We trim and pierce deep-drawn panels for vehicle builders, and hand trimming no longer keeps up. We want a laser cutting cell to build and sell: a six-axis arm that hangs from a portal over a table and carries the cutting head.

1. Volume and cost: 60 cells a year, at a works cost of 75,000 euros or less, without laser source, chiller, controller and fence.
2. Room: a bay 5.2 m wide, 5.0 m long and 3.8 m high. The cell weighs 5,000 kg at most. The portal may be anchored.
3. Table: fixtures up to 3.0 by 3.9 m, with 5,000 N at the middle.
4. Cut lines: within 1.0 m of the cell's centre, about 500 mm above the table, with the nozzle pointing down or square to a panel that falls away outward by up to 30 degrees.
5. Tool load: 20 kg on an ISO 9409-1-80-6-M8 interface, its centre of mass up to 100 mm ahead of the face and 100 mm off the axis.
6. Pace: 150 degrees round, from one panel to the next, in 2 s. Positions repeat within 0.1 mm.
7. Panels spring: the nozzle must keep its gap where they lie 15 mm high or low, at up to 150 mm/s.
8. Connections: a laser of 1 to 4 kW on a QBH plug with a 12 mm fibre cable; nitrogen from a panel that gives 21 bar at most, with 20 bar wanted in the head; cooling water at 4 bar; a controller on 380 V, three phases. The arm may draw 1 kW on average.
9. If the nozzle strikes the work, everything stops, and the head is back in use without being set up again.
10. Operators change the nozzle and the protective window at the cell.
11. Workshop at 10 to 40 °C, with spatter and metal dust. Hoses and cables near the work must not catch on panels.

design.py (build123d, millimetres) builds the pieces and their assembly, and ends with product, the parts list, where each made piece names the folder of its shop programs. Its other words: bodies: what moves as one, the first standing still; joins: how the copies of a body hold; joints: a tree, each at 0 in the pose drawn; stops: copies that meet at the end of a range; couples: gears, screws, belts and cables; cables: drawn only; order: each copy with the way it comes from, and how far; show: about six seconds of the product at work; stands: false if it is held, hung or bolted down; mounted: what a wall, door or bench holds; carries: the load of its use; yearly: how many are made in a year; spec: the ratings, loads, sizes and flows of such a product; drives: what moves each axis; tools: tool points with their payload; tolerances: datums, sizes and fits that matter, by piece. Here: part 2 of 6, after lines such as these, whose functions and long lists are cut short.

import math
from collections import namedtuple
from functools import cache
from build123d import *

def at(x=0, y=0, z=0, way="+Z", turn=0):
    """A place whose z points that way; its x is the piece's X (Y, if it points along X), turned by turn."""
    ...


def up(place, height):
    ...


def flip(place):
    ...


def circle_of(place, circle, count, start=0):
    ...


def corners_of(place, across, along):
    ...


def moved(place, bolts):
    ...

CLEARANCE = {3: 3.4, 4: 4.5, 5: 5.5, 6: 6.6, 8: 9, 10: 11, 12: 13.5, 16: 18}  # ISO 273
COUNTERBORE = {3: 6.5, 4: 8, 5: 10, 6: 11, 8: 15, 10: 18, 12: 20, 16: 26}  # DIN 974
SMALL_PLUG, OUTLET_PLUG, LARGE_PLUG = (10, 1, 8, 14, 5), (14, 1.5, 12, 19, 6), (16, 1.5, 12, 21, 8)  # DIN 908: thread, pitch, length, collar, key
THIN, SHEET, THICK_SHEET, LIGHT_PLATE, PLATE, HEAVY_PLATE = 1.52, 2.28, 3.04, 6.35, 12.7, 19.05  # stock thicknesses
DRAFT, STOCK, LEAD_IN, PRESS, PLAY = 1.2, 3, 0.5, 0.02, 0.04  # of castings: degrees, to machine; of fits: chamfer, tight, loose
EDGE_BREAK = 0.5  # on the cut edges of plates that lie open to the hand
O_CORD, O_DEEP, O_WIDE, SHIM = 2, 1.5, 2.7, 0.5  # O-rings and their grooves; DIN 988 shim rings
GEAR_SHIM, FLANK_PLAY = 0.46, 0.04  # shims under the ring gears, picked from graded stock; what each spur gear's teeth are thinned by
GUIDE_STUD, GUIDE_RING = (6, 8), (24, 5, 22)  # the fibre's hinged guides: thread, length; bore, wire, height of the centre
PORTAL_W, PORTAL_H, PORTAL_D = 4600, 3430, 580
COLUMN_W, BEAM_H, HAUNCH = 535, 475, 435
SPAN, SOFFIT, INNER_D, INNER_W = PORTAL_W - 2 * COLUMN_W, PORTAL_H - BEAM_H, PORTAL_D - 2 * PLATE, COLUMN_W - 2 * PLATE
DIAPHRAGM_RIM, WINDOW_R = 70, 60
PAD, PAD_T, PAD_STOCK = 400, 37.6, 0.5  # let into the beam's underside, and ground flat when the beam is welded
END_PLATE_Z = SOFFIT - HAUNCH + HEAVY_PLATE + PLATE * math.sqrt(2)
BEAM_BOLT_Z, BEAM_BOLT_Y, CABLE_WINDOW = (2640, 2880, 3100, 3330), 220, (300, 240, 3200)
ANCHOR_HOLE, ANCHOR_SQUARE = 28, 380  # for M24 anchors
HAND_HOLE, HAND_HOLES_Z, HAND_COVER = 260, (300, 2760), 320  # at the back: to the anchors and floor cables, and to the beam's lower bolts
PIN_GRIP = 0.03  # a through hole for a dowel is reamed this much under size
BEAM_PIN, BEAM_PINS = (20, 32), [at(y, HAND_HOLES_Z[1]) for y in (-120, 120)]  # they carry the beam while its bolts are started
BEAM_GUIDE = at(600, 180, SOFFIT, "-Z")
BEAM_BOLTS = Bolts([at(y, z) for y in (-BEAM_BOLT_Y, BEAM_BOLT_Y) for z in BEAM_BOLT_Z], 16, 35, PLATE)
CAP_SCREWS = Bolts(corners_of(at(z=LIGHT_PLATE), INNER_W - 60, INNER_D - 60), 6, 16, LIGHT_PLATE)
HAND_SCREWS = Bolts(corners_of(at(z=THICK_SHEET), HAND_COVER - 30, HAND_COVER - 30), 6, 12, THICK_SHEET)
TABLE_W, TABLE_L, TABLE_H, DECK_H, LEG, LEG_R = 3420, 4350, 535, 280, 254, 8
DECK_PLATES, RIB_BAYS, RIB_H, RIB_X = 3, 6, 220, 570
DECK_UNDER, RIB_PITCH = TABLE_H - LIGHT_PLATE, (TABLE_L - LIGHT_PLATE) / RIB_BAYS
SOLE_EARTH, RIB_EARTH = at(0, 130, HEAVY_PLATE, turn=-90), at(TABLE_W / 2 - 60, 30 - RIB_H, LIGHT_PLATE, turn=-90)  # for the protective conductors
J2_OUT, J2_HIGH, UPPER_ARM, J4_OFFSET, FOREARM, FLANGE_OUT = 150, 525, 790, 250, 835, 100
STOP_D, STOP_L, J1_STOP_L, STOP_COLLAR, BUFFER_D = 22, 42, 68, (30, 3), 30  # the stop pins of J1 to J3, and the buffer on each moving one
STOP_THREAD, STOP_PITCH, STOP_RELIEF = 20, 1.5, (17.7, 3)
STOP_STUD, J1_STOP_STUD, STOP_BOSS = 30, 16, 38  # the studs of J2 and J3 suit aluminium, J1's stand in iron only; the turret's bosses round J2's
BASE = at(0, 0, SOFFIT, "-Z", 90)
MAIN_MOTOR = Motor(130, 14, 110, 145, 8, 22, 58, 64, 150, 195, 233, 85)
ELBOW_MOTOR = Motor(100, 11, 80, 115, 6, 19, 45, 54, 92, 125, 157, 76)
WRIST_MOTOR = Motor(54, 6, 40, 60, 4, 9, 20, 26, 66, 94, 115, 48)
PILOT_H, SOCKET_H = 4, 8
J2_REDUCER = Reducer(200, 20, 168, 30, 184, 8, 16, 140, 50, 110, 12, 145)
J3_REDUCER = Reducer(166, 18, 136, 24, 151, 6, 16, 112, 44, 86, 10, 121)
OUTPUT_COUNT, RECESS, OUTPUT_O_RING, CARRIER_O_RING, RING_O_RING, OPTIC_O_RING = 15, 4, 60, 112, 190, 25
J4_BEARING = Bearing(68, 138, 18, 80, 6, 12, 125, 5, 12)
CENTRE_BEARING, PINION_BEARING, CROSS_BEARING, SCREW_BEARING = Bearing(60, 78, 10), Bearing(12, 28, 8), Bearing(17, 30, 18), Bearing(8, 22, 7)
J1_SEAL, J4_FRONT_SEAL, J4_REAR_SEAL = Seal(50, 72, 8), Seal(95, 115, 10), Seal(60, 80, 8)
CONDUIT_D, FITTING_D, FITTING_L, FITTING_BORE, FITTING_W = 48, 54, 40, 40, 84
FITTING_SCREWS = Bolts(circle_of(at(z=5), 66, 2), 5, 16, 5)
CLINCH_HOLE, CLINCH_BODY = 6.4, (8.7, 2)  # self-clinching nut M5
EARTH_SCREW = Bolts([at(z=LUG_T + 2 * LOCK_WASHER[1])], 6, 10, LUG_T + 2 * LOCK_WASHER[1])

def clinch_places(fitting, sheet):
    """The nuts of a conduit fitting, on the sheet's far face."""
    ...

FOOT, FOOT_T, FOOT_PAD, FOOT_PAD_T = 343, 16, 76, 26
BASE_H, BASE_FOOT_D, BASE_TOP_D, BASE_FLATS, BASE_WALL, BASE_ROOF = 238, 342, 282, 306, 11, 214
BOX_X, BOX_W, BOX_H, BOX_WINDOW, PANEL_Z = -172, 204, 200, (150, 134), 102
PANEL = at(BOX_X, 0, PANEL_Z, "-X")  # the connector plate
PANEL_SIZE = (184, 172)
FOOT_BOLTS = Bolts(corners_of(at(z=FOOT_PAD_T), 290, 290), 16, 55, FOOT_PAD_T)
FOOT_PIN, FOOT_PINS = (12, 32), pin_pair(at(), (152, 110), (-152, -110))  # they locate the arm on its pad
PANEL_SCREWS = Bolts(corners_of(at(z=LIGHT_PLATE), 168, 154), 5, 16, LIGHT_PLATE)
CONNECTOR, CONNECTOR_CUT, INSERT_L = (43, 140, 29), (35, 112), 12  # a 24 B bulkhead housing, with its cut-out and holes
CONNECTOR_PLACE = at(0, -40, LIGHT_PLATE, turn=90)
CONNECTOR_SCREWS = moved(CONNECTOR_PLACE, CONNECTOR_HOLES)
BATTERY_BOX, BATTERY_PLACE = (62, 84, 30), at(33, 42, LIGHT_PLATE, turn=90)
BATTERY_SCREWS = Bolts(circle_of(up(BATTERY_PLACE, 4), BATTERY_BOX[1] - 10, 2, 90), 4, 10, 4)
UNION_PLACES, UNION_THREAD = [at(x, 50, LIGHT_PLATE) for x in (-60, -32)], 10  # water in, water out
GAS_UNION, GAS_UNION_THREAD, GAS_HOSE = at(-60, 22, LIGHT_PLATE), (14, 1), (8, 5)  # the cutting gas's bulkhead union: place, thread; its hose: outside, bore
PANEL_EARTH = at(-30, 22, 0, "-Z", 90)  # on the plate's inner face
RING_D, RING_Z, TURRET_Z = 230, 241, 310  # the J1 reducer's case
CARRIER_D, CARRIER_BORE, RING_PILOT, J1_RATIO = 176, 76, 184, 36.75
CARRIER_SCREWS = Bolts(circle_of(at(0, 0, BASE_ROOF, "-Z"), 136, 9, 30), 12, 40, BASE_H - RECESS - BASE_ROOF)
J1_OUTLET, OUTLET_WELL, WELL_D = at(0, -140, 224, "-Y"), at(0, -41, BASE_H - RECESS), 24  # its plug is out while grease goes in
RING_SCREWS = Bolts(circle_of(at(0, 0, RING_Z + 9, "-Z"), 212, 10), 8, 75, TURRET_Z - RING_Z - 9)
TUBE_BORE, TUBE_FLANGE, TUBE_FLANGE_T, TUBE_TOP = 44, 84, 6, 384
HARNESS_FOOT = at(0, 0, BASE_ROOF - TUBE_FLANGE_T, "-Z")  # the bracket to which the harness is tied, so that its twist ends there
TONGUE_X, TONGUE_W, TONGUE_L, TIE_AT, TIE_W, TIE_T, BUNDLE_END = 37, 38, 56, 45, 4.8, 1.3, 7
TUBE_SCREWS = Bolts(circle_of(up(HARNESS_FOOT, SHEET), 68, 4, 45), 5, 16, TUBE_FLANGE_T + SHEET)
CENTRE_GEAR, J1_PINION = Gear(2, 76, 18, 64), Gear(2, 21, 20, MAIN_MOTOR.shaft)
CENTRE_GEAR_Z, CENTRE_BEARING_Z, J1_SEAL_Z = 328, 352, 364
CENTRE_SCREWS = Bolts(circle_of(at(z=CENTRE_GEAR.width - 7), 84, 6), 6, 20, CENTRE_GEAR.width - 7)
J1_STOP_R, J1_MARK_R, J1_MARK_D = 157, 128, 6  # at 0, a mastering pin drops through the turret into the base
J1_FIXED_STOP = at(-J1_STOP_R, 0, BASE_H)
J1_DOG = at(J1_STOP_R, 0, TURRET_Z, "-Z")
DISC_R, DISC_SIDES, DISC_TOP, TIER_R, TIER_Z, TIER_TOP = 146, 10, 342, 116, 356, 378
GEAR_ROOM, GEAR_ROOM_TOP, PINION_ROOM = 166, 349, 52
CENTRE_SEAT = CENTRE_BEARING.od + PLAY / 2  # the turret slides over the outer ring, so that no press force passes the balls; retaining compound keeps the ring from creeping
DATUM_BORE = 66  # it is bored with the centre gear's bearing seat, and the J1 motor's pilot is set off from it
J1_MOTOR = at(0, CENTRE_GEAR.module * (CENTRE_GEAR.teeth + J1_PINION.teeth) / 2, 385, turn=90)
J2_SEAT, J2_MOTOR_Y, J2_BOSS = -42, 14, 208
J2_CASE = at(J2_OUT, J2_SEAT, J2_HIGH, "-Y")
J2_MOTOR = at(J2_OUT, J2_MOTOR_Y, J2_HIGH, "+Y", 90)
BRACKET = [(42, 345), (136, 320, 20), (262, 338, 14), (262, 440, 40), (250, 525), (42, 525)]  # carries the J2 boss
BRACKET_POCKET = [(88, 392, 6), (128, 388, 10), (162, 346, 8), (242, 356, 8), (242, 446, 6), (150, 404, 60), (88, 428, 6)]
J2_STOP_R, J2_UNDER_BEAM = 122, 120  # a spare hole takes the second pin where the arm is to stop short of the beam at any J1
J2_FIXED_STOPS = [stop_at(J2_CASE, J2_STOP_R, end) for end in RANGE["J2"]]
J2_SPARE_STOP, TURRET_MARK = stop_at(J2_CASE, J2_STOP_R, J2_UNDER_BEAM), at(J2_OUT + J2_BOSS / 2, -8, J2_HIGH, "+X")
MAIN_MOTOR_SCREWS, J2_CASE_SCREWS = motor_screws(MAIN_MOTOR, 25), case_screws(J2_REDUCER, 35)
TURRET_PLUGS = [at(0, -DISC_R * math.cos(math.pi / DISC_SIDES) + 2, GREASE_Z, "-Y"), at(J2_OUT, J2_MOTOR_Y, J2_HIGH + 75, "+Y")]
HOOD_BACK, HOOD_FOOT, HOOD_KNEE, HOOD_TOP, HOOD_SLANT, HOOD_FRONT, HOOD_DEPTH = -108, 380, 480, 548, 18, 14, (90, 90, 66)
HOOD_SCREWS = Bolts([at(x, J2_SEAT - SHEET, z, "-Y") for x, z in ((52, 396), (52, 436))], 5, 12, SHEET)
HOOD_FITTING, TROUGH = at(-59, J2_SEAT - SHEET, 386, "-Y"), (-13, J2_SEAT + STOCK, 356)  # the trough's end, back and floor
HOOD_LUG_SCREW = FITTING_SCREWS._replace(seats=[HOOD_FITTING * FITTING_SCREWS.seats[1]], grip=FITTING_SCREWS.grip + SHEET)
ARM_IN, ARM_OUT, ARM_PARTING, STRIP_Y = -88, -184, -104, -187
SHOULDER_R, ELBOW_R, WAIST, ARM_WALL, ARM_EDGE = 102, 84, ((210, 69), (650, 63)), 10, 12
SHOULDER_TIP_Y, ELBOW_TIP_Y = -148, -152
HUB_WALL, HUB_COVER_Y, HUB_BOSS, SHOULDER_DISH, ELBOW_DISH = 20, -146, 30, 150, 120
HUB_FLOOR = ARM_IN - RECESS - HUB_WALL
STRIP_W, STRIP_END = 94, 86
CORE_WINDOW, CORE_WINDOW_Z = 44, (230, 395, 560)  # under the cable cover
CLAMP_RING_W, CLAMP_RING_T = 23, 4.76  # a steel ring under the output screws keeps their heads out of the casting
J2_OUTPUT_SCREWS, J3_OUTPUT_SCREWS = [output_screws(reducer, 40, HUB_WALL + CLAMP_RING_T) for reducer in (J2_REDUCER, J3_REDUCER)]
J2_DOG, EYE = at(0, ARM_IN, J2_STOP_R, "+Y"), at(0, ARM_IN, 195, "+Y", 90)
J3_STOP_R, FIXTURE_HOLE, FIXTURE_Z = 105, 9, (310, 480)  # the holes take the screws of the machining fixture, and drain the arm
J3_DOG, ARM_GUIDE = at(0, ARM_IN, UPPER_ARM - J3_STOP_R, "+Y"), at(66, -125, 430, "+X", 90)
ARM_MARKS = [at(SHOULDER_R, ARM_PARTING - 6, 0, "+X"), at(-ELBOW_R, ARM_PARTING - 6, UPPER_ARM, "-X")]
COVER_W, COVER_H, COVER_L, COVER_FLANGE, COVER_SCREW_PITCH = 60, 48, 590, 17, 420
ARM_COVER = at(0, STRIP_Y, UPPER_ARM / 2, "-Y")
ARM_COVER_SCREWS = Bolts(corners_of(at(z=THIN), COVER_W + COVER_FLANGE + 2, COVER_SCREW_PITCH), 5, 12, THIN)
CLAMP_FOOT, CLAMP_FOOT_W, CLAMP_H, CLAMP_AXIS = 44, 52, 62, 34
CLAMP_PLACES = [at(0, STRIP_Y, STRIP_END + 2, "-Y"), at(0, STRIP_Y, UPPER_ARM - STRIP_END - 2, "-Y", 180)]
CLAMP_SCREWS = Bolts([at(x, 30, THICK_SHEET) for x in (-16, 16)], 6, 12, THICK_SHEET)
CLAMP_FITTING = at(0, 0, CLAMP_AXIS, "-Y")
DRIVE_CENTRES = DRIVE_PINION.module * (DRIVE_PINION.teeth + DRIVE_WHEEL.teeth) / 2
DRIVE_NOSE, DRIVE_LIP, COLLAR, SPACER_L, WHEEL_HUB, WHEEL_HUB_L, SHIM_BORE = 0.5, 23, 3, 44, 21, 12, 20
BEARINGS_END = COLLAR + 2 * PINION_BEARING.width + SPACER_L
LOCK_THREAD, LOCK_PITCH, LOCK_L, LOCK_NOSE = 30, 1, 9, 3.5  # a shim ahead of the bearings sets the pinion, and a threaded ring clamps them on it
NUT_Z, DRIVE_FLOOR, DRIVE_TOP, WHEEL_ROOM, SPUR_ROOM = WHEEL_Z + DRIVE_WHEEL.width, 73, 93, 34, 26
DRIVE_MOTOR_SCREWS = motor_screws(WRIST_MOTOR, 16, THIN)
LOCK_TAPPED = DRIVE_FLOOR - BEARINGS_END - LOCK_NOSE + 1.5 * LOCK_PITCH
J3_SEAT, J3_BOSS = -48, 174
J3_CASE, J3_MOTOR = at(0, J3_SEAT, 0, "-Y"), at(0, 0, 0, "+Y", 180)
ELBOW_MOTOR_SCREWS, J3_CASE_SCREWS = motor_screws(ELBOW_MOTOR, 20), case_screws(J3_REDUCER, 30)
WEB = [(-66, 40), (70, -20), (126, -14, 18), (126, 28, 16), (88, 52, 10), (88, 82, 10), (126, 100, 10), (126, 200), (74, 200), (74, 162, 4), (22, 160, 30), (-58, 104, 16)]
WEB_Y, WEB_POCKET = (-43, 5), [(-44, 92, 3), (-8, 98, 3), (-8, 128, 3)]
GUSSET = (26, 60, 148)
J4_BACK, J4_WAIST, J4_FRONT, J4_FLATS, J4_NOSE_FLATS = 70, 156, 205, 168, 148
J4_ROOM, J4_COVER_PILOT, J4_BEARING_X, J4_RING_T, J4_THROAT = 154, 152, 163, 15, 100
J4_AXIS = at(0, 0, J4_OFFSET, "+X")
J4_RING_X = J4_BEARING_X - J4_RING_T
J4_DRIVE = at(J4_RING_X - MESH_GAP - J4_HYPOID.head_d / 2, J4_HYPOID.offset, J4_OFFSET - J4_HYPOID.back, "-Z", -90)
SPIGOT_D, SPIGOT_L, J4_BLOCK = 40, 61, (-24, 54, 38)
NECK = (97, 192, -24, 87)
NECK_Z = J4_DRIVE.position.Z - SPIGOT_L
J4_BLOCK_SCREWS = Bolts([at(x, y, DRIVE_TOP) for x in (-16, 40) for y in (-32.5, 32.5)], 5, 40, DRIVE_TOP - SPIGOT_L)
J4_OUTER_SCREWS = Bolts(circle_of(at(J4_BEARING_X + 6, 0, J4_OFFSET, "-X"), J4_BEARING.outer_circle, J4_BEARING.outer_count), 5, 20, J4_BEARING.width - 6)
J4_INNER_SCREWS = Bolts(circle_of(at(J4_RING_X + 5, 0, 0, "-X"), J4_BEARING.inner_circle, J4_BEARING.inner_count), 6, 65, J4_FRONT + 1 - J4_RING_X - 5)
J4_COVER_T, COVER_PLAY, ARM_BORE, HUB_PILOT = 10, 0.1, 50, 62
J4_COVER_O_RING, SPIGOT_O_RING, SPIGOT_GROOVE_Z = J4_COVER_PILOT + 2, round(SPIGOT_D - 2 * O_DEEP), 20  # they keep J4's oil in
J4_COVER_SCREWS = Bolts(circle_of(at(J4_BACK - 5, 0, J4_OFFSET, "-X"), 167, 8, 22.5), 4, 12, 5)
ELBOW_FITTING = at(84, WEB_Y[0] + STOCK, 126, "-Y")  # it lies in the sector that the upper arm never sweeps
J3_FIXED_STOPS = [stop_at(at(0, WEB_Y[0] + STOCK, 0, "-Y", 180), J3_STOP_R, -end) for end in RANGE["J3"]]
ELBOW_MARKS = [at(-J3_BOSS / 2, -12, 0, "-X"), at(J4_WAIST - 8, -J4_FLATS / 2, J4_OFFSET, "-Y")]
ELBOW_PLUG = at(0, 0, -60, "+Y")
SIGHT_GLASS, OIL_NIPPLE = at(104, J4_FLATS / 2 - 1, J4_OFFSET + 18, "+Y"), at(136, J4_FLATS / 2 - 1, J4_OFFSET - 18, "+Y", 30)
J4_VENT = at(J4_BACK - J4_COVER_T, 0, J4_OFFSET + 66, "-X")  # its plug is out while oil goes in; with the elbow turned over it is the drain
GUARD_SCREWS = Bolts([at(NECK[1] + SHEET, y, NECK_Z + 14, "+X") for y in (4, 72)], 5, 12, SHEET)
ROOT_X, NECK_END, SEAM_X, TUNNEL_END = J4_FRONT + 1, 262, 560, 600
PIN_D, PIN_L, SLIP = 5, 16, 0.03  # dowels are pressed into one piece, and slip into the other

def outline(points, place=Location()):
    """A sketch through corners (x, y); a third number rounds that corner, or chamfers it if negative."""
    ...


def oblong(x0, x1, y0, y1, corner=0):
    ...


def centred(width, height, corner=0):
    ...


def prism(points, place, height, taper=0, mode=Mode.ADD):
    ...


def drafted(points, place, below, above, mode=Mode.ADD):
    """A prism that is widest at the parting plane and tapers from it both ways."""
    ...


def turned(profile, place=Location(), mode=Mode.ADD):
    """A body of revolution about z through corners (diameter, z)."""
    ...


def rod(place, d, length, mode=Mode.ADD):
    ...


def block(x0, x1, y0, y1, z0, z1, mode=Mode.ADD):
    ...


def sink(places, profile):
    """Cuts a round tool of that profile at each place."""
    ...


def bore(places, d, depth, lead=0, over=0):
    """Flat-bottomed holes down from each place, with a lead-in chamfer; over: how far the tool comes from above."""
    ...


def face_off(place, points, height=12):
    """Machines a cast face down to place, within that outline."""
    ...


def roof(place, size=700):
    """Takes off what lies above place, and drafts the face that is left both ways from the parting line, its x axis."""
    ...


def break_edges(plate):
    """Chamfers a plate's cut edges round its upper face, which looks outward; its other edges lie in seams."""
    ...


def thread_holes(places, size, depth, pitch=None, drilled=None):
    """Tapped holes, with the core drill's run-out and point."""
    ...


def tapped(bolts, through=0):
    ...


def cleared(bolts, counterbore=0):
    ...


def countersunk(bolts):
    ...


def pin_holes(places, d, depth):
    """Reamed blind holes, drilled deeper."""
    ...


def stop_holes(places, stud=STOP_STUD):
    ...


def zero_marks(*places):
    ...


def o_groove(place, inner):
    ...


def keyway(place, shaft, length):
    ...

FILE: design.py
def strip(line, t):
    """The section of a sheet that lies to the left of line, bent to an inside radius of one thickness."""
    ways = [(Vector(b) - Vector(a)).normalized() for a, b in zip(line, line[1:])]
    near, far = [], []
    for point, a, b in zip(line, [ways[0], *ways], [*ways, ways[-1]]):
        turn, across = a.cross(b).Z, Vector(-(a + b).Y, (a + b).X) * (t / (1 + a.dot(b)))
        near.append((*point, 2 * t if turn > 0 else t if turn < 0 else 0))
        far.append((point[0] + across.X, point[1] + across.Y, t if turn > 0 else 2 * t if turn < 0 else 0))
    return near + far[::-1]


def flange(start, end, place, t, height):
    """Bends a flange up from the edge start to end of a sheet that lies on place, to the left of that edge."""
    along = Vector(end) - Vector(start)
    edge = place * Location(Plane(Vector(start), (along.Y, -along.X, 0), -along))
    prism(strip([(-t, 0), (2 * t, 0), (2 * t, height)], t), edge, -along.length)


def teeth(gear, place):
    """Involute teeth of 20 degrees; one is centred on +x. A gear shop hones them after hardening, which the routes leave out"""
    pitch, angle = gear.module * gear.teeth / 2, math.radians(20)
    base, root, tip = pitch * math.cos(angle), pitch - 1.25 * gear.module, pitch + gear.module
    foot = max(base, root + 0.35 * gear.module)
    half = lambda r: (math.pi * gear.module - 2 * FLANK_PLAY) / (4 * pitch) + math.tan(angle) - angle - math.tan(math.acos(base / r)) + math.acos(base / r)
    heel, step = half(foot) + 0.22 * gear.module / root, 2 * math.pi / gear.teeth
    with BuildSketch(Plane(place)) as wheel:
        with BuildLine():
            for k in range(gear.teeth):
                spot = lambda r, a: (r * math.cos(k * step + a), r * math.sin(k * step + a))
                for side in (-1, 1):
                    Line(spot(root, side * heel), spot(foot, side * half(foot)))
                    ThreePointArc(*[spot(r, side * half(r)) for r in (foot, pitch, tip)])
                ThreePointArc(spot(tip, -half(tip)), spot(tip, 0), spot(tip, half(tip)))
                Line(spot(root, heel), spot(root, step - heel))
        make_face()
    extrude(wheel.sketch, amount=gear.width)


def octagon(flats, corner=0):
    """Eight sides about the origin."""
    r = flats / 2 / math.cos(math.pi / 8)
    return [(r * math.cos(math.radians(22.5 + 45 * k)), r * math.sin(math.radians(22.5 + 45 * k)), corner) for k in range(8)]


def lean(height):
    return height * math.tan(math.radians(DRAFT))


# ================================================================ portal
COLUMN_FACE, COLUMN_SIDE = [oblong(-width / 2, width / 2, 0, PORTAL_H) for width in (COLUMN_W, INNER_D)]


def break_column_edges(plate, corners_at=None):
    """Chamfers a column plate's ends and windows on both faces, and its long edges at the level where they make the column's corners."""
    edges = plate.edges().filter_by(Plane.XY)
    chamfer([edge for edge in edges if edge.length < PORTAL_H - 1 or round(edge.center().Z, 2) == corners_at], EDGE_BREAK)


def make_column_front():
    with BuildPart() as plate:
        prism(COLUMN_FACE, at(), PLATE)
        break_column_edges(plate, corners_at=PLATE)
    return plate.part


def make_column_back():
    with BuildPart() as plate:
        prism(COLUMN_FACE, at(), PLATE)
        for z in HAND_HOLES_Z:
            prism(centred(HAND_HOLE, HAND_HOLE, WINDOW_R), at(0, z), PLATE, mode=Mode.SUBTRACT)
        break_column_edges(plate, corners_at=0)
        for z in HAND_HOLES_Z:
            tapped(moved(at(0, z, 0, "-Z"), HAND_SCREWS), PLATE)
    return plate.part


def make_column_outer_side():
    with BuildPart() as plate:
        prism(COLUMN_SIDE, at(), PLATE)
        break_column_edges(plate)
    return plate.part


def make_column_inner_side():
    with BuildPart() as plate:
        prism(COLUMN_SIDE, at(), PLATE)
        prism(centred(*CABLE_WINDOW[:2], WINDOW_R), at(0, CABLE_WINDOW[2]), PLATE, mode=Mode.SUBTRACT)
        break_column_edges(plate)
        cleared(moved(at(z=PLATE), BEAM_BOLTS))
        bore([up(pin, PLATE) for pin in BEAM_PINS], BEAM_PIN[0] + 1, PLATE)
    return plate.part


def open_diaphragm(width, depth):
    with BuildPart() as plate:
        prism(centred(width, depth, -15), at(), PLATE)  # the corners clear the box's seams
        prism(centred(width - 2 * DIAPHRAGM_RIM, depth - 2 * DIAPHRAGM_RIM, WINDOW_R), at(), PLATE, mode=Mode.SUBTRACT)
    return plate.part


def make_column_diaphragm():
    return open_diaphragm(INNER_W, INNER_D)


def make_column_rim():
    with BuildPart() as rim:
        add(make_column_diaphragm())
        tapped(moved(at(z=PLATE), CAP_SCREWS), PLATE)
    return rim.part


def make_column_sole():
    with BuildPart() as sole:
        prism(centred(INNER_W, INNER_D, -15), at(), HEAVY_PLATE)
        bore(corners_of(at(z=HEAVY_PLATE), ANCHOR_SQUARE, ANCHOR_SQUARE), ANCHOR_HOLE, HEAVY_PLATE)
        bore([at(z=HEAVY_PLATE)], 120, HEAVY_PLATE)  # floor cables and grout
        tapped(moved(SOLE_EARTH, EARTH_SCREW), HEAVY_PLATE)
    return sole.part


def make_column_cap():
    with BuildPart() as cap:
        prism(centred(INNER_W - 14, INNER_D - 14, 4), at(), LIGHT_PLATE)  # it clears the rim's weld
        break_edges(cap)
        countersunk(CAP_SCREWS)
    return cap.part


def make_hand_hole_cover():
    with BuildPart() as cover:
        prism(centred(HAND_COVER, HAND_COVER, 15), at(), THICK_SHEET)
        break_edges(cover)
        cleared(HAND_SCREWS)
    return cover.part


def make_beam_face():
    half = SPAN / 2
    with BuildPart() as plate:
        prism([(-half, -HAUNCH), (HAUNCH - half, 0), (half - HAUNCH, 0), (half, -HAUNCH), (half, BEAM_H), (-half, BEAM_H)], at(), PLATE)
        break_edges(plate)
    return plate.part


def make_beam_top():
    with BuildPart() as plate:
        prism(centred(SPAN, INNER_D), at(), PLATE)
        chamfer(plate.edges().filter_by(Axis.Y).group_by(Axis.Z)[-1], EDGE_BREAK)
    return plate.part


def make_beam_bottom():
    with BuildPart() as plate:
        prism(centred(SPAN - 2 * HAUNCH, INNER_D), at(), PLATE)
        prism(centred(PAD, PAD), at(), PLATE, mode=Mode.SUBTRACT)
        prism(centred(110, 54, 12), at(0, (PAD + INNER_D) / 4), PLATE, mode=Mode.SUBTRACT)  # the controller's cables and their hoods pass behind the arm
        bore([Pos(0, 0, -SOFFIT) * BEAM_GUIDE], GUIDE_STUD[0], PLATE)
    return plate.part


def make_haunch_plate():
    with BuildPart() as plate:
        prism(oblong(0, HAUNCH * math.sqrt(2) - PLATE, -INNER_D / 2, INNER_D / 2), at(), PLATE)
    return plate.part


def make_beam_end():
    with BuildPart() as plate:
        prism(oblong(-INNER_D / 2, INNER_D / 2, END_PLATE_Z, PORTAL_H - PLATE), at(), HEAVY_PLATE)
        tapped(moved(at(z=HEAVY_PLATE + PLATE), BEAM_BOLTS), HEAVY_PLATE)
        bore([up(pin, HEAVY_PLATE) for pin in BEAM_PINS], BEAM_PIN[0] - PIN_GRIP, HEAVY_PLATE)
        prism(centred(*CABLE_WINDOW[:2], WINDOW_R), at(0, CABLE_WINDOW[2]), HEAVY_PLATE, mode=Mode.SUBTRACT)
    return plate.part


def make_beam_diaphragm():
    return open_diaphragm(INNER_D, BEAM_H - 2 * PLATE)


def make_arm_pad():
    with BuildPart() as pad:
        prism(centred(PAD, PAD), at(), PAD_T)
        tapped(moved(at(way="-Z"), FOOT_BOLTS), PAD_T)
        bore([Pos(0, 0, -SOFFIT) * BASE * pin for pin in FOOT_PINS], FOOT_PIN[0] - PIN_GRIP, PAD_T, LEAD_IN)
    return pad.part


# ================================================================ table
def flat_bar(length, height, corners=False):
    """It hangs under the deck. Its lower edge is broken, and its ends too where they make the table's corners."""
    with BuildPart() as plate:
        prism(oblong(-length / 2, length / 2, -height, 0), at(), LIGHT_PLATE)
        ends = plate.edges().filter_by(Axis.Y).group_by(Axis.Z)[0] if corners else []
        chamfer([*plate.edges().filter_by(Axis.X).group_by(Axis.Y)[0], *ends], EDGE_BREAK)
    return plate.part


def make_deck_plate():
    with BuildPart() as plate:
        prism(oblong(-TABLE_W / 2, TABLE_W / 2, -TABLE_L / DECK_PLATES, 0), at(), LIGHT_PLATE)  # the deck is wider than any sheet, and is welded from three
        break_edges(plate)
    return plate.part


def make_end_skirt():
    return flat_bar(TABLE_W, DECK_H - LIGHT_PLATE, corners=True)


def make_side_skirt():
    return flat_bar(TABLE_L / 2 - LIGHT_PLATE, DECK_H - LIGHT_PLATE)


def make_cross_rib():
    with BuildPart() as rib:
        add(flat_bar(TABLE_W - 2 * LIGHT_PLATE, RIB_H))
        tapped(moved(RIB_EARTH, EARTH_SCREW), LIGHT_PLATE)
    return rib.part


def make_long_rib():
    return flat_bar(RIB_PITCH - LIGHT_PLATE, RIB_H)


def make_table_leg():
    with BuildPart() as leg:
        prism(centred(LEG, LEG, LEG_R), at(z=LIGHT_PLATE), DECK_UNDER - LIGHT_PLATE)
        prism(centred(LEG - 2 * LIGHT_PLATE, LEG - 2 * LIGHT_PLATE, LEG_R - LIGHT_PLATE), at(), DECK_UNDER, mode=Mode.SUBTRACT)
    return leg.part


def make_table_foot():
    with BuildPart() as foot:
        prism(centred(LEG, LEG, LEG_R), at(), LIGHT_PLATE)
        bore([at(z=LIGHT_PLATE)], 20, LIGHT_PLATE)  # vents the leg
    return foot.part


# ================================================================ base
@cache
def base_skin():
    """The casting's outside, with its machining stock; it is drawn from the sand along z."""
    low, edge = at(z=-STOCK), FOOT / 2
    with BuildPart() as skin:
        turned([(0, -STOCK), (BASE_FOOT_D, -STOCK), (BASE_TOP_D, BASE_H + STOCK, 8), (0, BASE_H + STOCK)])
        prism(centred(BASE_FLATS, BASE_FLATS), low, BASE_H + 10, DRAFT, Mode.INTERSECT)
        prism(centred(FOOT - 8, FOOT - 8, 20), low, FOOT_T + STOCK, 3)
        for turn in (0, 90, 180, 270):  # the pads' flanks meet the cone squarely
            prism([(edge, edge, 18), (edge - FOOT_PAD, edge, 12), (70, 125), (125, 70), (edge, edge - FOOT_PAD, 12)], low * Rot(0, 0, turn), FOOT_PAD_T + 2 + STOCK, 2)
        prism(oblong(BOX_X - 5.8, -60, -BOX_W / 2, BOX_W / 2, 10), low, BOX_H + STOCK, DRAFT)
        prism(oblong(BOX_X - 5.9, -110, -28, 28, 8), low, BASE_H + 2 * STOCK, 1)  # carries the stop pin
    return skin.part


@cache
def base_room():
    with BuildPart() as room:
        turned([(0, -STOCK), (BASE_FOOT_D - 2 * BASE_WALL, -STOCK), (BASE_TOP_D - 2 * BASE_WALL + 8, BASE_ROOF - 2, 14), (0, BASE_ROOF - 2)])
        prism(centred(BASE_FLATS - 2 * BASE_WALL, BASE_FLATS - 2 * BASE_WALL, 20), at(z=-STOCK), BASE_H, DRAFT, Mode.INTERSECT)
        rod(at(z=BASE_ROOF - 5), J1_SEAL.shaft - 2 * STOCK, 40)
        prism(centred(*BOX_WINDOW, 16), up(PANEL, -90), 98)
        prism(centred(BOX_W - 2 * BASE_WALL - 8, BOX_H - 2 * BASE_WALL - 6, 12), up(PANEL, -90), 72)
    return room.part


@cache
def make_base():
    with BuildPart() as base:
        add(base_skin())
        add(base_room(), mode=Mode.SUBTRACT)
        for face in (at(way="-Z"), at(z=BASE_H), PANEL):
            face_off(face, centred(400, 400))
        bore([at(z=BASE_H)], CARRIER_D, RECESS, LEAD_IN)
        bore([at(z=BASE_H - RECESS)], J1_SEAL.shaft, BASE_H - RECESS - BASE_ROOF, LEAD_IN)
        bore([at(0, 0, BASE_ROOF, "-Z")], 164, 0, over=5)
        cleared(CARRIER_SCREWS)
        tapped(TUBE_SCREWS)
        cleared(FOOT_BOLTS)
        bore(FOOT_BOLTS.seats, 32, 0, over=5)
        tapped(moved(PANEL, PANEL_SCREWS))
        bore([flip(pin) for pin in FOOT_PINS], FOOT_PIN[0] + SLIP, FOOT_PAD_T + 2, LEAD_IN)
        stop_holes([J1_FIXED_STOP], J1_STOP_STUD)
        pin_holes([at(-J1_MARK_R, 0, BASE_H)], J1_MARK_D, 8)
        bore([OUTLET_WELL], WELL_D, OUTLET_WELL.position.Z - J1_OUTLET.position.Z)
        bore([J1_OUTLET], OUTLET_PLUG[3] + 2, 0, over=6)
        thread_holes([J1_OUTLET], OUTLET_PLUG[0], OUTLET_PLUG[2] + 3, OUTLET_PLUG[1], OUTLET_WELL.position.Y - WELL_D / 4 - J1_OUTLET.position.Y)
    return base.part


def make_connector_plate():
    with BuildPart() as plate:
        prism(centred(*PANEL_SIZE, 8), at(), LIGHT_PLATE)
        cleared(PANEL_SCREWS)
        prism(centred(*CONNECTOR_CUT, 2), CONNECTOR_PLACE, -LIGHT_PLATE, mode=Mode.SUBTRACT)
        for bolts in (CONNECTOR_SCREWS, BATTERY_SCREWS, moved(PANEL_EARTH, EARTH_SCREW)):
            tapped(bolts, LIGHT_PLATE)
        bore([BATTERY_PLACE], 12, LIGHT_PLATE)
        bore(UNION_PLACES, UNION_THREAD, LIGHT_PLATE)
        bore([GAS_UNION], GAS_UNION_THREAD[0], LIGHT_PLATE)
    return plate.part


CABLE_TUBE = [(TUBE_BORE, BASE_ROOF - TUBE_FLANGE_T, -1.5), (TUBE_FLANGE, BASE_ROOF - TUBE_FLANGE_T, -0.5), (TUBE_FLANGE, BASE_ROOF, -0.5), (J1_SEAL.shaft - PLAY, BASE_ROOF), (J1_SEAL.shaft - PLAY, TUBE_TOP, -1), (TUBE_BORE, TUBE_TOP, -1)]


def make_cable_tube():
    with BuildPart() as tube:
        turned(CABLE_TUBE)
        cleared(TUBE_SCREWS)
    return tube.part

def make_harness_bracket():
    side, edge = TONGUE_W / 2, 2 * SHEET - TONGUE_X
    with BuildPart() as bracket:
        prism([(edge, side), (edge + 2, side), (edge + 2, 32, 4), (32, 32, 6), (32, -32, 6), (edge + 2, -32, 4), (edge + 2, -side), (edge, -side)], at(), SHEET)
        flange((edge, side), (edge, -side), at(), SHEET, TONGUE_L)
        prism(oblong(-side - 4, side + 4, TIE_AT + TIE_W / 2 + 0.5, TONGUE_L, 2), at(-TONGUE_X, way="+X"), SHEET)  # keeps the tie on
        bore([at(z=SHEET)], TUBE_BORE + 3, SHEET)
        cleared(moved(HARNESS_FOOT.inverse(), TUBE_SCREWS))
    return bracket.part


def stop_profile(length, stud=STOP_STUD):
    (root, relief), (collar, collar_t) = STOP_RELIEF, STOP_COLLAR
    return [(0, -stud), (STOP_THREAD, -stud, -1), (STOP_THREAD, -relief), (root, -relief), (root, 0), (collar, 0, -0.3), (collar, collar_t, -0.3), (STOP_D, collar_t), (STOP_D, length, -1.5), (0, length)]


def make_stop_pin(length=STOP_L, stud=STOP_STUD):
    """It bears the drive's peak torque; a crash at speed bends it, and it is renewed. A bar through the hole tightens it."""
    with BuildPart() as pin:
        turned(stop_profile(length, stud))
        bore([at(0, STOP_D / 2, length - 10, "+Y")], 6, STOP_D)
    return pin.part


def make_long_stop_pin():
    return make_stop_pin(J1_STOP_L, J1_STOP_STUD)


def keyed_gear(gear, bore_d, hub=()):
    hub_l = -hub[0][1] if hub else 0
    with BuildPart() as wheel:
        teeth(gear, at())
        if hub:
            turned([(0, -hub_l), *hub, (0, 0)])
        bore([at(z=gear.width), at(0, 0, -hub_l, "-Z")], bore_d, gear.width + hub_l - 1, LEAD_IN)
        keyway(at(z=-hub_l), gear.bore, gear.width + hub_l)
    return wheel.part


def make_centre_gear():
    with BuildPart() as wheel:
        teeth(CENTRE_GEAR, at())
        bore([at(z=CENTRE_GEAR.width), at(way="-Z")], CENTRE_GEAR.bore, CENTRE_GEAR.width - 1, LEAD_IN)
        cleared(CENTRE_SCREWS, 7)
    return wheel.part


def make_j1_pinion():
    """Keyed, and held on the motor's shaft by retaining compound."""
    return keyed_gear(J1_PINION, J1_PINION.bore + SLIP)


# ================================================================ turret
def decagon(r):
    return [(r * math.cos(2 * math.pi * k / DISC_SIDES), r * math.sin(2 * math.pi * k / DISC_SIDES), 14) for k in range(DISC_SIDES)]


def boss(place, d, below, above, corner=3):
    """A round boss along z that tapers both ways from the parting plane."""
    turned([(0, -below), (d - 2 * lean(below), -below, corner), (d, 0), (d - 2 * lean(above), above, corner if above > 2 * corner else 0), (0, above)], place)


@cache
def turret_skin():
    """It is drawn from the sand along y, both ways from the J1 axis."""
    side, pad, top = at(way="-Y"), MAIN_MOTOR.side / 2 + 4, J1_MOTOR.position.Z
    with BuildPart() as skin:
        loft([outline(decagon(r), at(z=z)) for r, z in ((DISC_R, TURRET_Z - 6), (DISC_R, DISC_TOP), (TIER_R + 4, TIER_Z), (TIER_R, TIER_TOP + 2))], ruled=True)
        roof(at(z=TIER_TOP))
        roof(at(0, 0, TURRET_Z - 5, "-Z"))
        prism(oblong(-pad - 3, pad + 3, -top - 5.5, -DISC_TOP + 3, 10), at(way="+Y"), J1_MOTOR.position.Y + pad, DRAFT)
        drafted(BRACKET, side, 10, STOCK - J2_SEAT)
        boss(at(J2_OUT, 0, J2_HIGH, "+Y"), J2_BOSS, STOCK - J2_SEAT + 0.5, J2_MOTOR_Y + STOCK)
        drafted(oblong(J1_STOP_R - 34, J1_STOP_R + 22, TURRET_Z - 5.5, DISC_TOP - 2, 6), side, 22, 22)  # carries J1's stop pin
        end, back, floor = TROUGH
        prism([(-DISC_R, floor), (end, floor, 22), (end, floor + 40), (-DISC_R, floor + 40)], at(0, back, 0, "-Y"), DISC_R, -DRAFT, Mode.SUBTRACT)
        turned([(0, -36), (FITTING_BORE - 14, -36), (FITTING_BORE, -4), (0, -4)], HOOD_FITTING, Mode.SUBTRACT)
        for lug, d in ((J2_FIXED_STOPS[0], STOP_BOSS), (HOOD_LUG_SCREW.seats[0], 24)):
            boss(at(lug.position.X, 0, lug.position.Z, "+Y"), d, STOCK - J2_SEAT - 0.5, 8, 2)
    return skin.part


@cache
def turret_rooms():
    """The J1 gear room, the J2 reducer's room, and the pocket in the bracket."""
    with BuildPart() as gears:
        turned([(0, TURRET_Z - 6), (GEAR_ROOM, TURRET_Z - 6), (GEAR_ROOM, GEAR_ROOM_TOP, 2), (J1_SEAL.od - 12, GEAR_ROOM_TOP), (J1_SEAL.od - 12, TIER_TOP + 16), (0, TIER_TOP + 16)])
    with BuildPart() as reducer:
        floor, pilot = -J2_REDUCER.body_l - 2, MAIN_MOTOR.pilot - 2 * STOCK
        turned([(0, 4), (J2_REDUCER.body - 2 * STOCK, 4), (J2_REDUCER.body - 2 * STOCK, floor + 2, 3), (pilot, floor + 2), (pilot, J2_SEAT - J2_MOTOR_Y - 4), (0, J2_SEAT - J2_MOTOR_Y - 4)], J2_CASE)
    with BuildPart() as pocket:
        prism(BRACKET_POCKET, at(0, 11, 0, "-Y"), 21)
        bore([J2_FIXED_STOPS[1], J2_SPARE_STOP], STOP_BOSS, J2_MOTOR_Y - J2_SEAT)  # leaves a boss behind each stop pin's hole
        fillet(pocket.edges(Select.NEW).filter_by(Axis.Y), 6)
    return gears.part, reducer.part, pocket.part


@cache
def make_turret():
    under, pad = at(0, 0, TURRET_Z, "-Z"), MAIN_MOTOR.side / 2 + 12
    with BuildPart() as turret:
        add(turret_skin())
        add(turret_rooms(), mode=Mode.SUBTRACT)
        face_off(under, centred(380, 320))
        bore([under], RING_PILOT, RECESS + 0.5, LEAD_IN)
        bore([at(0, 0, GEAR_ROOM_TOP, "-Z")], CENTRE_SEAT, CENTRE_BEARING_Z + CENTRE_BEARING.width - GEAR_ROOM_TOP, LEAD_IN)
        bore([at(0, 0, CENTRE_BEARING_Z + CENTRE_BEARING.width, "-Z")], J1_SEAL.od, J1_SEAL_Z + J1_SEAL.width - CENTRE_BEARING_Z - CENTRE_BEARING.width, LEAD_IN)
        tapped(RING_SCREWS)
        bore([at(0, 0, J1_SEAL_Z + J1_SEAL.width, "-Z")], DATUM_BORE, 22)
        stop_holes([J1_DOG], J1_STOP_STUD)
        bore([at(-J1_MARK_R, 0, TURRET_Z, "-Z")], J1_MARK_D, TIER_Z - TURRET_Z)
        face_off(at(z=J1_MOTOR.position.Z), oblong(-pad, pad, J1_MOTOR.position.Y - MAIN_MOTOR.side / 2 - 1, J1_MOTOR.position.Y + pad), 7)
        bore([J1_MOTOR], MAIN_MOTOR.pilot, PILOT_H + 1, LEAD_IN)
        bore([J1_MOTOR], PINION_ROOM, J1_MOTOR.position.Z - CENTRE_GEAR_Z + 5)
        face_off(at(0, J2_SEAT, 0, "-Y"), [(-112, TIER_TOP - 8), (-72, TIER_TOP - 8), (-72, TIER_TOP + 1), (110, TIER_TOP + 1), (140, 346), (140, 300), (280, 300), (280, 650), (-112, 650)], 5)
        bore([J2_CASE], J2_REDUCER.body, J2_REDUCER.body_l + 2, LEAD_IN)
        tapped(moved(J2_CASE, J2_CASE_SCREWS))
        stop_holes([*J2_FIXED_STOPS, J2_SPARE_STOP])
        zero_marks(TURRET_MARK)
        tapped(HOOD_LUG_SCREW)
        tapped(HOOD_SCREWS)
        bore([J2_MOTOR], J2_BOSS + 4, 0, over=5)
        bore([J2_MOTOR], MAIN_MOTOR.pilot, J2_MOTOR_Y - J2_SEAT, LEAD_IN)
        for motor in (J1_MOTOR, J2_MOTOR):
            tapped(moved(motor, MAIN_MOTOR_SCREWS))
        bore(TURRET_PLUGS[:1], COUNTERBORE[10], 0, over=5)
        for plug, depth in zip(TURRET_PLUGS, (56, 26)):
            thread_holes([plug], SMALL_PLUG[0], 10, SMALL_PLUG[1], depth)
    return turret.part


def make_turret_hood():
    """Covers the harness where it leaves the J1 tube."""
    sheet, back, top, gap = at(0, J2_SEAT - SHEET, 0, "+Y"), HOOD_BACK + 2 * SHEET, HOOD_TOP - 2 * SHEET, 1.5
    knee, brow = Vector(back, -HOOD_KNEE), Vector(back + HOOD_SLANT, -top)
    slant, foot = (knee - brow).normalized() * gap, FITTING_D / 2 - HOOD_FITTING.position.Z
    tongue = [(back + 2, -HOOD_FOOT), (back + 2, foot, 18), (TROUGH[0] - 4, foot, 20), (TROUGH[0] - 4, -HOOD_FOOT)]
    with BuildPart() as hood:
        prism([(back, -HOOD_FOOT), *tongue, (62, -HOOD_FOOT, 5), (62, -446, 5), (HOOD_FRONT, -452, 8), (HOOD_FRONT, -top), (brow.X, brow.Y), (knee.X, knee.Y)], sheet, SHEET)
        edges = ((back, -HOOD_FOOT), (back, gap - HOOD_KNEE)), (knee - slant, brow + slant), ((brow.X + gap, -top), (HOOD_FRONT, -top))
        for (start, end), depth in zip(edges, HOOD_DEPTH):
            flange(start, end, sheet, SHEET, depth)
        cleared(HOOD_SCREWS)
        bore([HOOD_FITTING], FITTING_BORE, SHEET)
        bore(clinch_places(HOOD_FITTING, SHEET)[:1], CLINCH_HOLE, SHEET)
        cleared(HOOD_LUG_SCREW)
    return hood.part


# ================================================================ upper arm
def arm_plan():
    """Two hubs and the waist between them, in x and z."""
    (z0, w0), (z1, w1) = WAIST
    with BuildSketch(Plane(at(0, ARM_PARTING, 0, "-Y"))) as plan:
        with BuildLine():
            flanks = []
            for centre, r, (z, w), way in ((0, SHOULDER_R, (z0, w0), 1), (UPPER_ARM, ELBOW_R, (z1, w1), -1)):
                angle = math.atan2(abs(z - centre), w) - math.acos(r / math.hypot(w, z - centre))
                touch = (r * math.cos(angle), centre + way * r * math.sin(angle))
                ThreePointArc(touch, (0, centre - way * r), (-touch[0], touch[1]))
                flanks.append(touch)
            for side in (-1, 1):
                FilletPolyline(*[(side * x, z) for x, z in (flanks[0], (w0, z0), (w1, z1), flanks[1])], radius=300)
        make_face()
    return plan.sketch


@cache
def upper_arm_skin():
    """It is drawn from the sand along y."""
    (z0, _), (z1, _) = WAIST
    inner, end = ARM_IN - STOCK, UPPER_ARM + ELBOW_R
    with BuildPart() as skin:
        extrude(arm_plan(), amount=ARM_PARTING - ARM_OUT + 2, taper=DRAFT)
        back = [(ARM_PARTING + 1, -SHOULDER_R - 5), (SHOULDER_TIP_Y, -SHOULDER_R - 5), (ARM_OUT, z0, 400), (ARM_OUT, z1, 400), (ELBOW_TIP_Y, end + 5), (ARM_PARTING + 1, end + 5)]
        extrude(outline(back, at(way="+X")), amount=SHOULDER_R + 5, both=True, mode=Mode.INTERSECT)
        outer = [face for face in skin.faces() if face.normal_at().Y < -0.9]
        chamfer([edge for face in outer for edge in face.edges() if abs(edge.center().X) > 1 or not 0 < edge.center().Z < UPPER_ARM], ARM_EDGE)
        extrude(arm_plan(), amount=inner - ARM_PARTING, dir=(0, 1, 0))
        chamfer(skin.faces().sort_by(Axis.Y)[-1].edges(), 10, 6)
        prism(oblong(-STRIP_W / 2 - 2, STRIP_W / 2 + 2, STRIP_END - 2, UPPER_ARM - STRIP_END + 2, 8), at(0, -160, 0, "-Y"), -160 - STRIP_Y + 2, 3)
        for low, high in ((60, EYE.position.Z + 22), (J3_DOG.position.Z - 24, UPPER_ARM - 50)):  # pads for the stop pins and the eye
            prism(oblong(-24, 24, -high, -low, 20), at(0, inner - 1, 0, "+Y"), 2 * STOCK + 0.5, 10)
        for z, reducer, dish in ((0, J2_REDUCER, SHOULDER_DISH), (UPPER_ARM, J3_REDUCER, ELBOW_DISH)):
            turned([(0, -1), (reducer.output + 26, -1), (reducer.output + 22, 2 * STOCK), (0, 2 * STOCK)], at(0, inner, z, "+Y"))
            rise = HUB_FLOOR - HUB_COVER_Y
            turned([(HUB_BOSS + 2, 0), (dish, 0, 3), (dish + 4, 80), (0, 80), (0, rise), (HUB_BOSS, rise)], at(0, HUB_FLOOR - 2, z, "-Y"), Mode.SUBTRACT)
    return skin.part


@cache
def upper_arm_room():
    (z0, w0), (z1, w1) = WAIST
    inner, behind_stop = ARM_IN - STOCK - ARM_WALL, ARM_IN - STOP_STUD - 2  # the stop pins' holes are tapped through
    rows = [(SHOULDER_DISH / 2 + 16, 82, ARM_OUT + 15, behind_stop), (J2_STOP_R + 16, 76, ARM_OUT + 9, behind_stop), (z0, w0, ARM_OUT, inner), (z1 - 40, w1, ARM_OUT, inner),
            (J3_DOG.position.Z - 16, 65, ARM_OUT + 4, behind_stop), (UPPER_ARM - ELBOW_DISH / 2 - 18, 70, ARM_OUT + 10, behind_stop)]
    with BuildPart() as room:
        loft([outline(oblong(ARM_WALL + 1 - w, w - ARM_WALL - 1, y + ARM_WALL, back, 14), at(z=z)) for z, w, y, back in rows], ruled=True)
        for z in CORE_WINDOW_Z:
            rod(at(0, ARM_OUT + 20, z, "-Y"), CORE_WINDOW, 28)
    return room.part


@cache
def make_upper_arm():
    with BuildPart() as arm:
        add(upper_arm_skin())
        add(upper_arm_room(), mode=Mode.SUBTRACT)
        face_off(at(0, ARM_IN, UPPER_ARM / 2, "+Y"), centred(240, 1000))
        face_off(ARM_COVER, centred(140, 700))
        for z, reducer, dish, screws in ((0, J2_REDUCER, SHOULDER_DISH, J2_OUTPUT_SCREWS), (UPPER_ARM, J3_REDUCER, ELBOW_DISH, J3_OUTPUT_SCREWS)):
            bore([at(0, ARM_IN, z, "+Y")], reducer.output, RECESS, LEAD_IN)
            sink([at(0, HUB_FLOOR, z, "-Y")], [(reducer.output_circle - 24, 0), (reducer.output_circle + 24, 0), (reducer.output_circle + 24, 4), (reducer.output_circle - 24, 4)])
            cleared(moved(at(0, ARM_IN - RECESS + reducer.output_l, z, "-Y"), screws))
            bore([at(0, HUB_COVER_Y, z, "-Y")], HUB_BOSS + 4, 0, over=4)
            thread_holes([at(0, HUB_COVER_Y, z, "-Y")], LARGE_PLUG[0], 14, LARGE_PLUG[1], ARM_IN - HUB_COVER_Y)  # grease outlet
        stop_holes([J2_DOG, J3_DOG])
        zero_marks(*ARM_MARKS)
        bore([ARM_GUIDE], GUIDE_STUD[0], 2 * ARM_WALL)
        bore([at(0, ARM_IN, z, "+Y") for z in FIXTURE_Z], FIXTURE_HOLE, ARM_IN - STRIP_Y)
        bore([EYE], 8, 24)
        tapped(moved(ARM_COVER, ARM_COVER_SCREWS), 18)
        for clamp in CLAMP_PLACES:
            tapped(moved(clamp, CLAMP_SCREWS), 32)
    return arm.part


def bolt_ring(bore_d, od, thickness, circle, count, size, start=0):
    with BuildPart() as ring:
        turned([(bore_d, 0), (od, 0), (od, thickness), (bore_d, thickness)])
        bore(circle_of(at(z=thickness), circle, count, start), CLEARANCE[size], thickness)
    return ring.part


def clamp_ring(reducer):
    circle = reducer.output_circle
    return bolt_ring(circle - CLAMP_RING_W, circle + CLAMP_RING_W, CLAMP_RING_T, circle, OUTPUT_COUNT, reducer.output_screw)


def make_j2_clamp_ring():
    return clamp_ring(J2_REDUCER)


def make_j3_clamp_ring():
    return clamp_ring(J3_REDUCER)


def hub_cover(dish):
    with BuildPart() as cover:
        rod(at(), dish - 2, THIN)
        bore([at(z=THIN)], LARGE_PLUG[0] + 0.5, THIN)
    return cover.part


def make_shoulder_cover():
    return hub_cover(SHOULDER_DISH)


def make_elbow_cover():
    return hub_cover(ELBOW_DISH)


def make_arm_cable_cover():
    half, edge = COVER_W / 2 - THIN, COVER_W / 2 + COVER_FLANGE
    with BuildPart() as cover:
        prism(strip([(-edge, 0), (-half, 0), (-half, COVER_H - THIN), (half, COVER_H - THIN), (half, 0), (edge, 0)], THIN), at(0, COVER_L / 2, 0, "-Y"), COVER_L)
        cleared(ARM_COVER_SCREWS)
    return cover.part


def make_conduit_bracket():
    with BuildPart() as bracket:
        prism(strip([(0, CLAMP_H), (0, 0), (CLAMP_FOOT, 0)], THICK_SHEET), at(-CLAMP_FOOT_W / 2, 0, 0, "+X"), CLAMP_FOOT_W)
        prism(oblong(-FITTING_W / 2, FITTING_W / 2, 2 * CLAMP_AXIS - CLAMP_H + 2, CLAMP_H, 15), at(way="-Y"), -THICK_SHEET)
        cleared(CLAMP_SCREWS)
        bore([CLAMP_FITTING], FITTING_BORE, THICK_SHEET)
        bore(clinch_places(CLAMP_FITTING, THICK_SHEET), CLINCH_HOLE, THICK_SHEET)
    return bracket.part


# ================================================================ elbow
def crowned_octagon(flats):
    """Its top and bottom are drafted from the parting plane."""
    corners, crown = octagon(flats, 8), flats / 2 + lean(flats * 0.21)
    return [*corners[:2], (0, crown), *corners[2:6], (0, -crown), *corners[6:]]


@cache
def elbow_skin():
    """It is drawn from the sand along y, both ways from the J4 axis."""
    side, (foot, high, under) = at(way="-Y"), GUSSET
    with BuildPart() as skin:
        loft([outline(crowned_octagon(flats), up(J4_AXIS, x)) for x, flats in ((J4_BACK - 5, J4_FLATS), (J4_WAIST, J4_FLATS), (J4_FRONT + 5, J4_NOSE_FLATS - 2))], ruled=True)
        roof(at(J4_BACK - 4, 0, J4_OFFSET, "-X", 90))
        roof(at(J4_FRONT + 4, 0, J4_OFFSET, "+X", 90))
        drafted(WEB, side, WEB_Y[1], -WEB_Y[0])
        prism([(128, -0.6), (128, WEB_Y[1] + 0.2), (116, WEB_Y[1] + 0.2)], at(z=-30), NECK_Z + 40, mode=Mode.SUBTRACT)  # lets the boring head pass to the pinion's bore
        drafted(oblong(NECK[0], NECK[1] + 4, NECK_Z - 4, J4_OFFSET - 40, 8), side, NECK[3], -NECK[2])
        with BuildPart(mode=Mode.PRIVATE) as gusset:
            drafted(WEB, side, high + 1, 1)
            drafted(oblong(0, NECK[1], under, J4_OFFSET), side, high + 1, 1, Mode.INTERSECT)
            prism([(foot, 0), (NECK[0] + 2, high), (NECK[0] + 2, 0)], at(), J4_OFFSET, mode=Mode.INTERSECT)
        add(gusset.part)
        boss(at(way="+Y"), J3_BOSS, STOCK - J3_SEAT, STOCK)
        prism(WEB_POCKET, at(0, WEB_Y[0] - 1, 0, "-Y"), -16, 5, Mode.SUBTRACT)
    return skin.part


@cache
def elbow_rooms():
    """The J4 gear room, and the J3 reducer's room."""
    seat, throat = J4_BEARING.od - 2 * STOCK, J4_THROAT
    with BuildPart() as gears:
        turned([(0, J4_BACK - 5), (J4_COVER_PILOT - 5, J4_BACK - 5), (J4_COVER_PILOT - 5, J4_BACK + 8), (J4_ROOM, J4_BACK + 11.5), (J4_ROOM, J4_WAIST - 2), (seat, J4_BEARING_X), (seat, J4_BEARING_X + J4_BEARING.width - 2), (throat, J4_BEARING_X + J4_BEARING.width - 2), (throat, J4_FRONT + 5), (0, J4_FRONT + 5)], J4_AXIS)
    with BuildPart() as reducer:
        floor, pilot = -J3_REDUCER.body_l - 2, ELBOW_MOTOR.pilot - 2 * STOCK
        turned([(0, 4), (J3_REDUCER.body - 2 * STOCK, 4), (J3_REDUCER.body - 2 * STOCK, floor + 2, 3), (pilot, floor + 2), (pilot, J3_SEAT - 4), (0, J3_SEAT - 4)], J3_CASE)
    return gears.part, reducer.part


@cache
def make_elbow_housing():
    back, front = at(J4_BACK, 0, J4_OFFSET, "-X"), up(J4_AXIS, J4_FRONT)
    with BuildPart() as elbow:
        add(elbow_skin())
        add(elbow_rooms(), mode=Mode.SUBTRACT)
        bore([J3_CASE], J3_BOSS + 2, 0, over=4)
        bore([J3_CASE], J3_REDUCER.body, J3_REDUCER.body_l + 2, LEAD_IN)
        tapped(moved(J3_CASE, J3_CASE_SCREWS))
        face_off(ELBOW_FITTING, centred(FITTING_W + 4, FITTING_D + 4, 10), 4)
        bore([ELBOW_FITTING], FITTING_BORE, 47, LEAD_IN)
        bore(J3_FIXED_STOPS, STOP_COLLAR[0] + 2, 0, over=4)
        stop_holes(J3_FIXED_STOPS)
        zero_marks(*ELBOW_MARKS)
        tapped(moved(ELBOW_FITTING, FITTING_SCREWS))
        bore([J3_MOTOR], J3_BOSS + 2, 0, over=7)
        bore([J3_MOTOR], ELBOW_MOTOR.pilot, -J3_SEAT, LEAD_IN)
        tapped(moved(J3_MOTOR, ELBOW_MOTOR_SCREWS))
        thread_holes([ELBOW_PLUG], SMALL_PLUG[0], 10, SMALL_PLUG[1], 24)
        bore([SIGHT_GLASS, OIL_NIPPLE], 24, 0, over=3)
        bore([SIGHT_GLASS, OIL_NIPPLE], LARGE_PLUG[0], 15)
        face_off(back, octagon(J4_FLATS + 4), 6)
        bore([back], J4_COVER_PILOT, 12, LEAD_IN)
        bore([up(back, J4_BACK - J4_WAIST)], J4_BEARING.od + PLAY, J4_BEARING_X + J4_BEARING.width - J4_WAIST)
        bore([up(back, J4_BACK - J4_BEARING_X - J4_BEARING.width)], (J4_BEARING.bore + J4_BEARING.od) / 2 + 9, 1)  # clears the turning ring
        tapped(J4_OUTER_SCREWS)
        tapped(J4_COVER_SCREWS)
        face_off(front, centred(170, 170), 6)
        bore([front], J4_FRONT_SEAL.od, J4_FRONT_SEAL.width, LEAD_IN)
        block(NECK[0] - 2, NECK[1] + 6, WEB_Y[1] + 0.5, NECK[3] + 1, NECK_Z - 6, NECK_Z, Mode.SUBTRACT)
        block(NECK[1], NECK[1] + 6, NECK[2] - 1, NECK[3] + 1, NECK_Z - 6, NECK_Z + 26, Mode.SUBTRACT)
        bore([up(J4_DRIVE, SPIGOT_L)], SPIGOT_D, SPIGOT_L + 6, LEAD_IN)
        tapped(moved(J4_DRIVE, J4_BLOCK_SCREWS))
        tapped(GUARD_SCREWS)
    return elbow.part


def make_j4_rear_cover():
    back = at(J4_BACK - J4_COVER_T, 0, J4_OFFSET, "-X")
    with BuildPart() as cover:
        prism(octagon(J4_FLATS, 8), flip(back), J4_COVER_T)
        turned([(0, 0), (J4_COVER_PILOT - COVER_PLAY, 0), (J4_COVER_PILOT - COVER_PLAY, RECESS, -LEAD_IN), (0, RECESS)], up(J4_AXIS, J4_BACK))
        o_groove(up(J4_AXIS, J4_BACK), J4_COVER_O_RING)
        bore([up(J4_AXIS, J4_BACK + RECESS)], J4_REAR_SEAL.od, J4_REAR_SEAL.width, LEAD_IN)
        bore([back], J4_REAR_SEAL.shaft + 4, J4_COVER_T)
        bore([J4_VENT], SMALL_PLUG[0], J4_COVER_T + RECESS)
        cleared(J4_COVER_SCREWS, 5)
    return cover.part

J4_HUB = [(ARM_BORE, J4_BACK - 8, -1.5), (J4_REAR_SEAL.shaft, J4_BACK - 8, -1.5), (J4_REAR_SEAL.shaft, J4_RING_X + 5), (J4_BEARING.bore, J4_RING_X + 5, -LEAD_IN), (J4_BEARING.bore, J4_BEARING_X + J4_BEARING.width),
          (J4_FRONT_SEAL.shaft, J4_BEARING_X + J4_BEARING.width, -1), (J4_FRONT_SEAL.shaft, ROOT_X, -1), (HUB_PILOT - PLAY, ROOT_X), (HUB_PILOT - PLAY, ROOT_X + RECESS - 0.5, -LEAD_IN), (ARM_BORE, ROOT_X + RECESS - 0.5, -1)]


def make_j4_hub():
    with BuildPart() as hub:
        turned(J4_HUB, at(way="+X"))
        bore([up(seat, J4_RING_X + 5 - J4_BEARING_X - J4_BEARING.width) for seat in J4_INNER_SCREWS.seats], CLEARANCE[J4_INNER_SCREWS.size], 30)
    return hub.part


def drive_seats(drive):
    """Bearing bore, lock ring's thread, gear room and motor pilot of one spur and hypoid drive."""
    top = up(drive, DRIVE_TOP)
    bore([top], DRIVE_LIP, DRIVE_TOP)
    bore([top], WHEEL_ROOM, DRIVE_TOP - DRIVE_FLOOR)
    bore([top * Pos(DRIVE_CENTRES, 0, 0)], SPUR_ROOM, DRIVE_TOP - DRIVE_FLOOR)
    bore([top * Pos(DRIVE_CENTRES, 0, 0)], WRIST_MOTOR.pilot, PILOT_H - 1)
    bore([up(drive, BEARINGS_END + 0.2)], PINION_BEARING.od, BEARINGS_END + 0.2 - COLLAR + SHIM, LEAD_IN)
    bore([up(drive, DRIVE_FLOOR)], LOCK_THREAD - LOCK_PITCH, DRIVE_FLOOR - BEARINGS_END - 0.2)
    bore([up(drive, DRIVE_FLOOR)], LOCK_THREAD, LOCK_TAPPED)


def make_j4_pinion_housing():
    with BuildPart() as housing:
        prism(oblong(*J4_BLOCK[:2], -J4_BLOCK[2], J4_BLOCK[2], 6), at(z=SPIGOT_L), DRIVE_TOP - SPIGOT_L)
        turned([(0, DRIVE_NOSE), (SPIGOT_D - PLAY, DRIVE_NOSE, -LEAD_IN), (SPIGOT_D - PLAY, SPIGOT_L), (0, SPIGOT_L)])
        sink([at(z=SPIGOT_GROOVE_Z)], [(SPIGOT_O_RING, 0), (SPIGOT_D, 0), (SPIGOT_D, O_WIDE), (SPIGOT_O_RING, O_WIDE)])
        drive_seats(at())
        tapped(moved(at(DRIVE_CENTRES, 0, DRIVE_TOP + THIN), DRIVE_MOTOR_SCREWS))
        cleared(J4_BLOCK_SCREWS)
    return housing.part


def make_j4_gear_lid():
    with BuildPart() as lid:
        prism(oblong(J4_BLOCK[0] + 2, J4_BLOCK[1] - 1, -WRIST_MOTOR.side / 2, WRIST_MOTOR.side / 2, 4), at(), THIN)
        bore([at(DRIVE_CENTRES, 0, THIN)], WRIST_MOTOR.pilot + 0.5, THIN)
        cleared(moved(at(DRIVE_CENTRES, 0, THIN), DRIVE_MOTOR_SCREWS))
    return lid.part
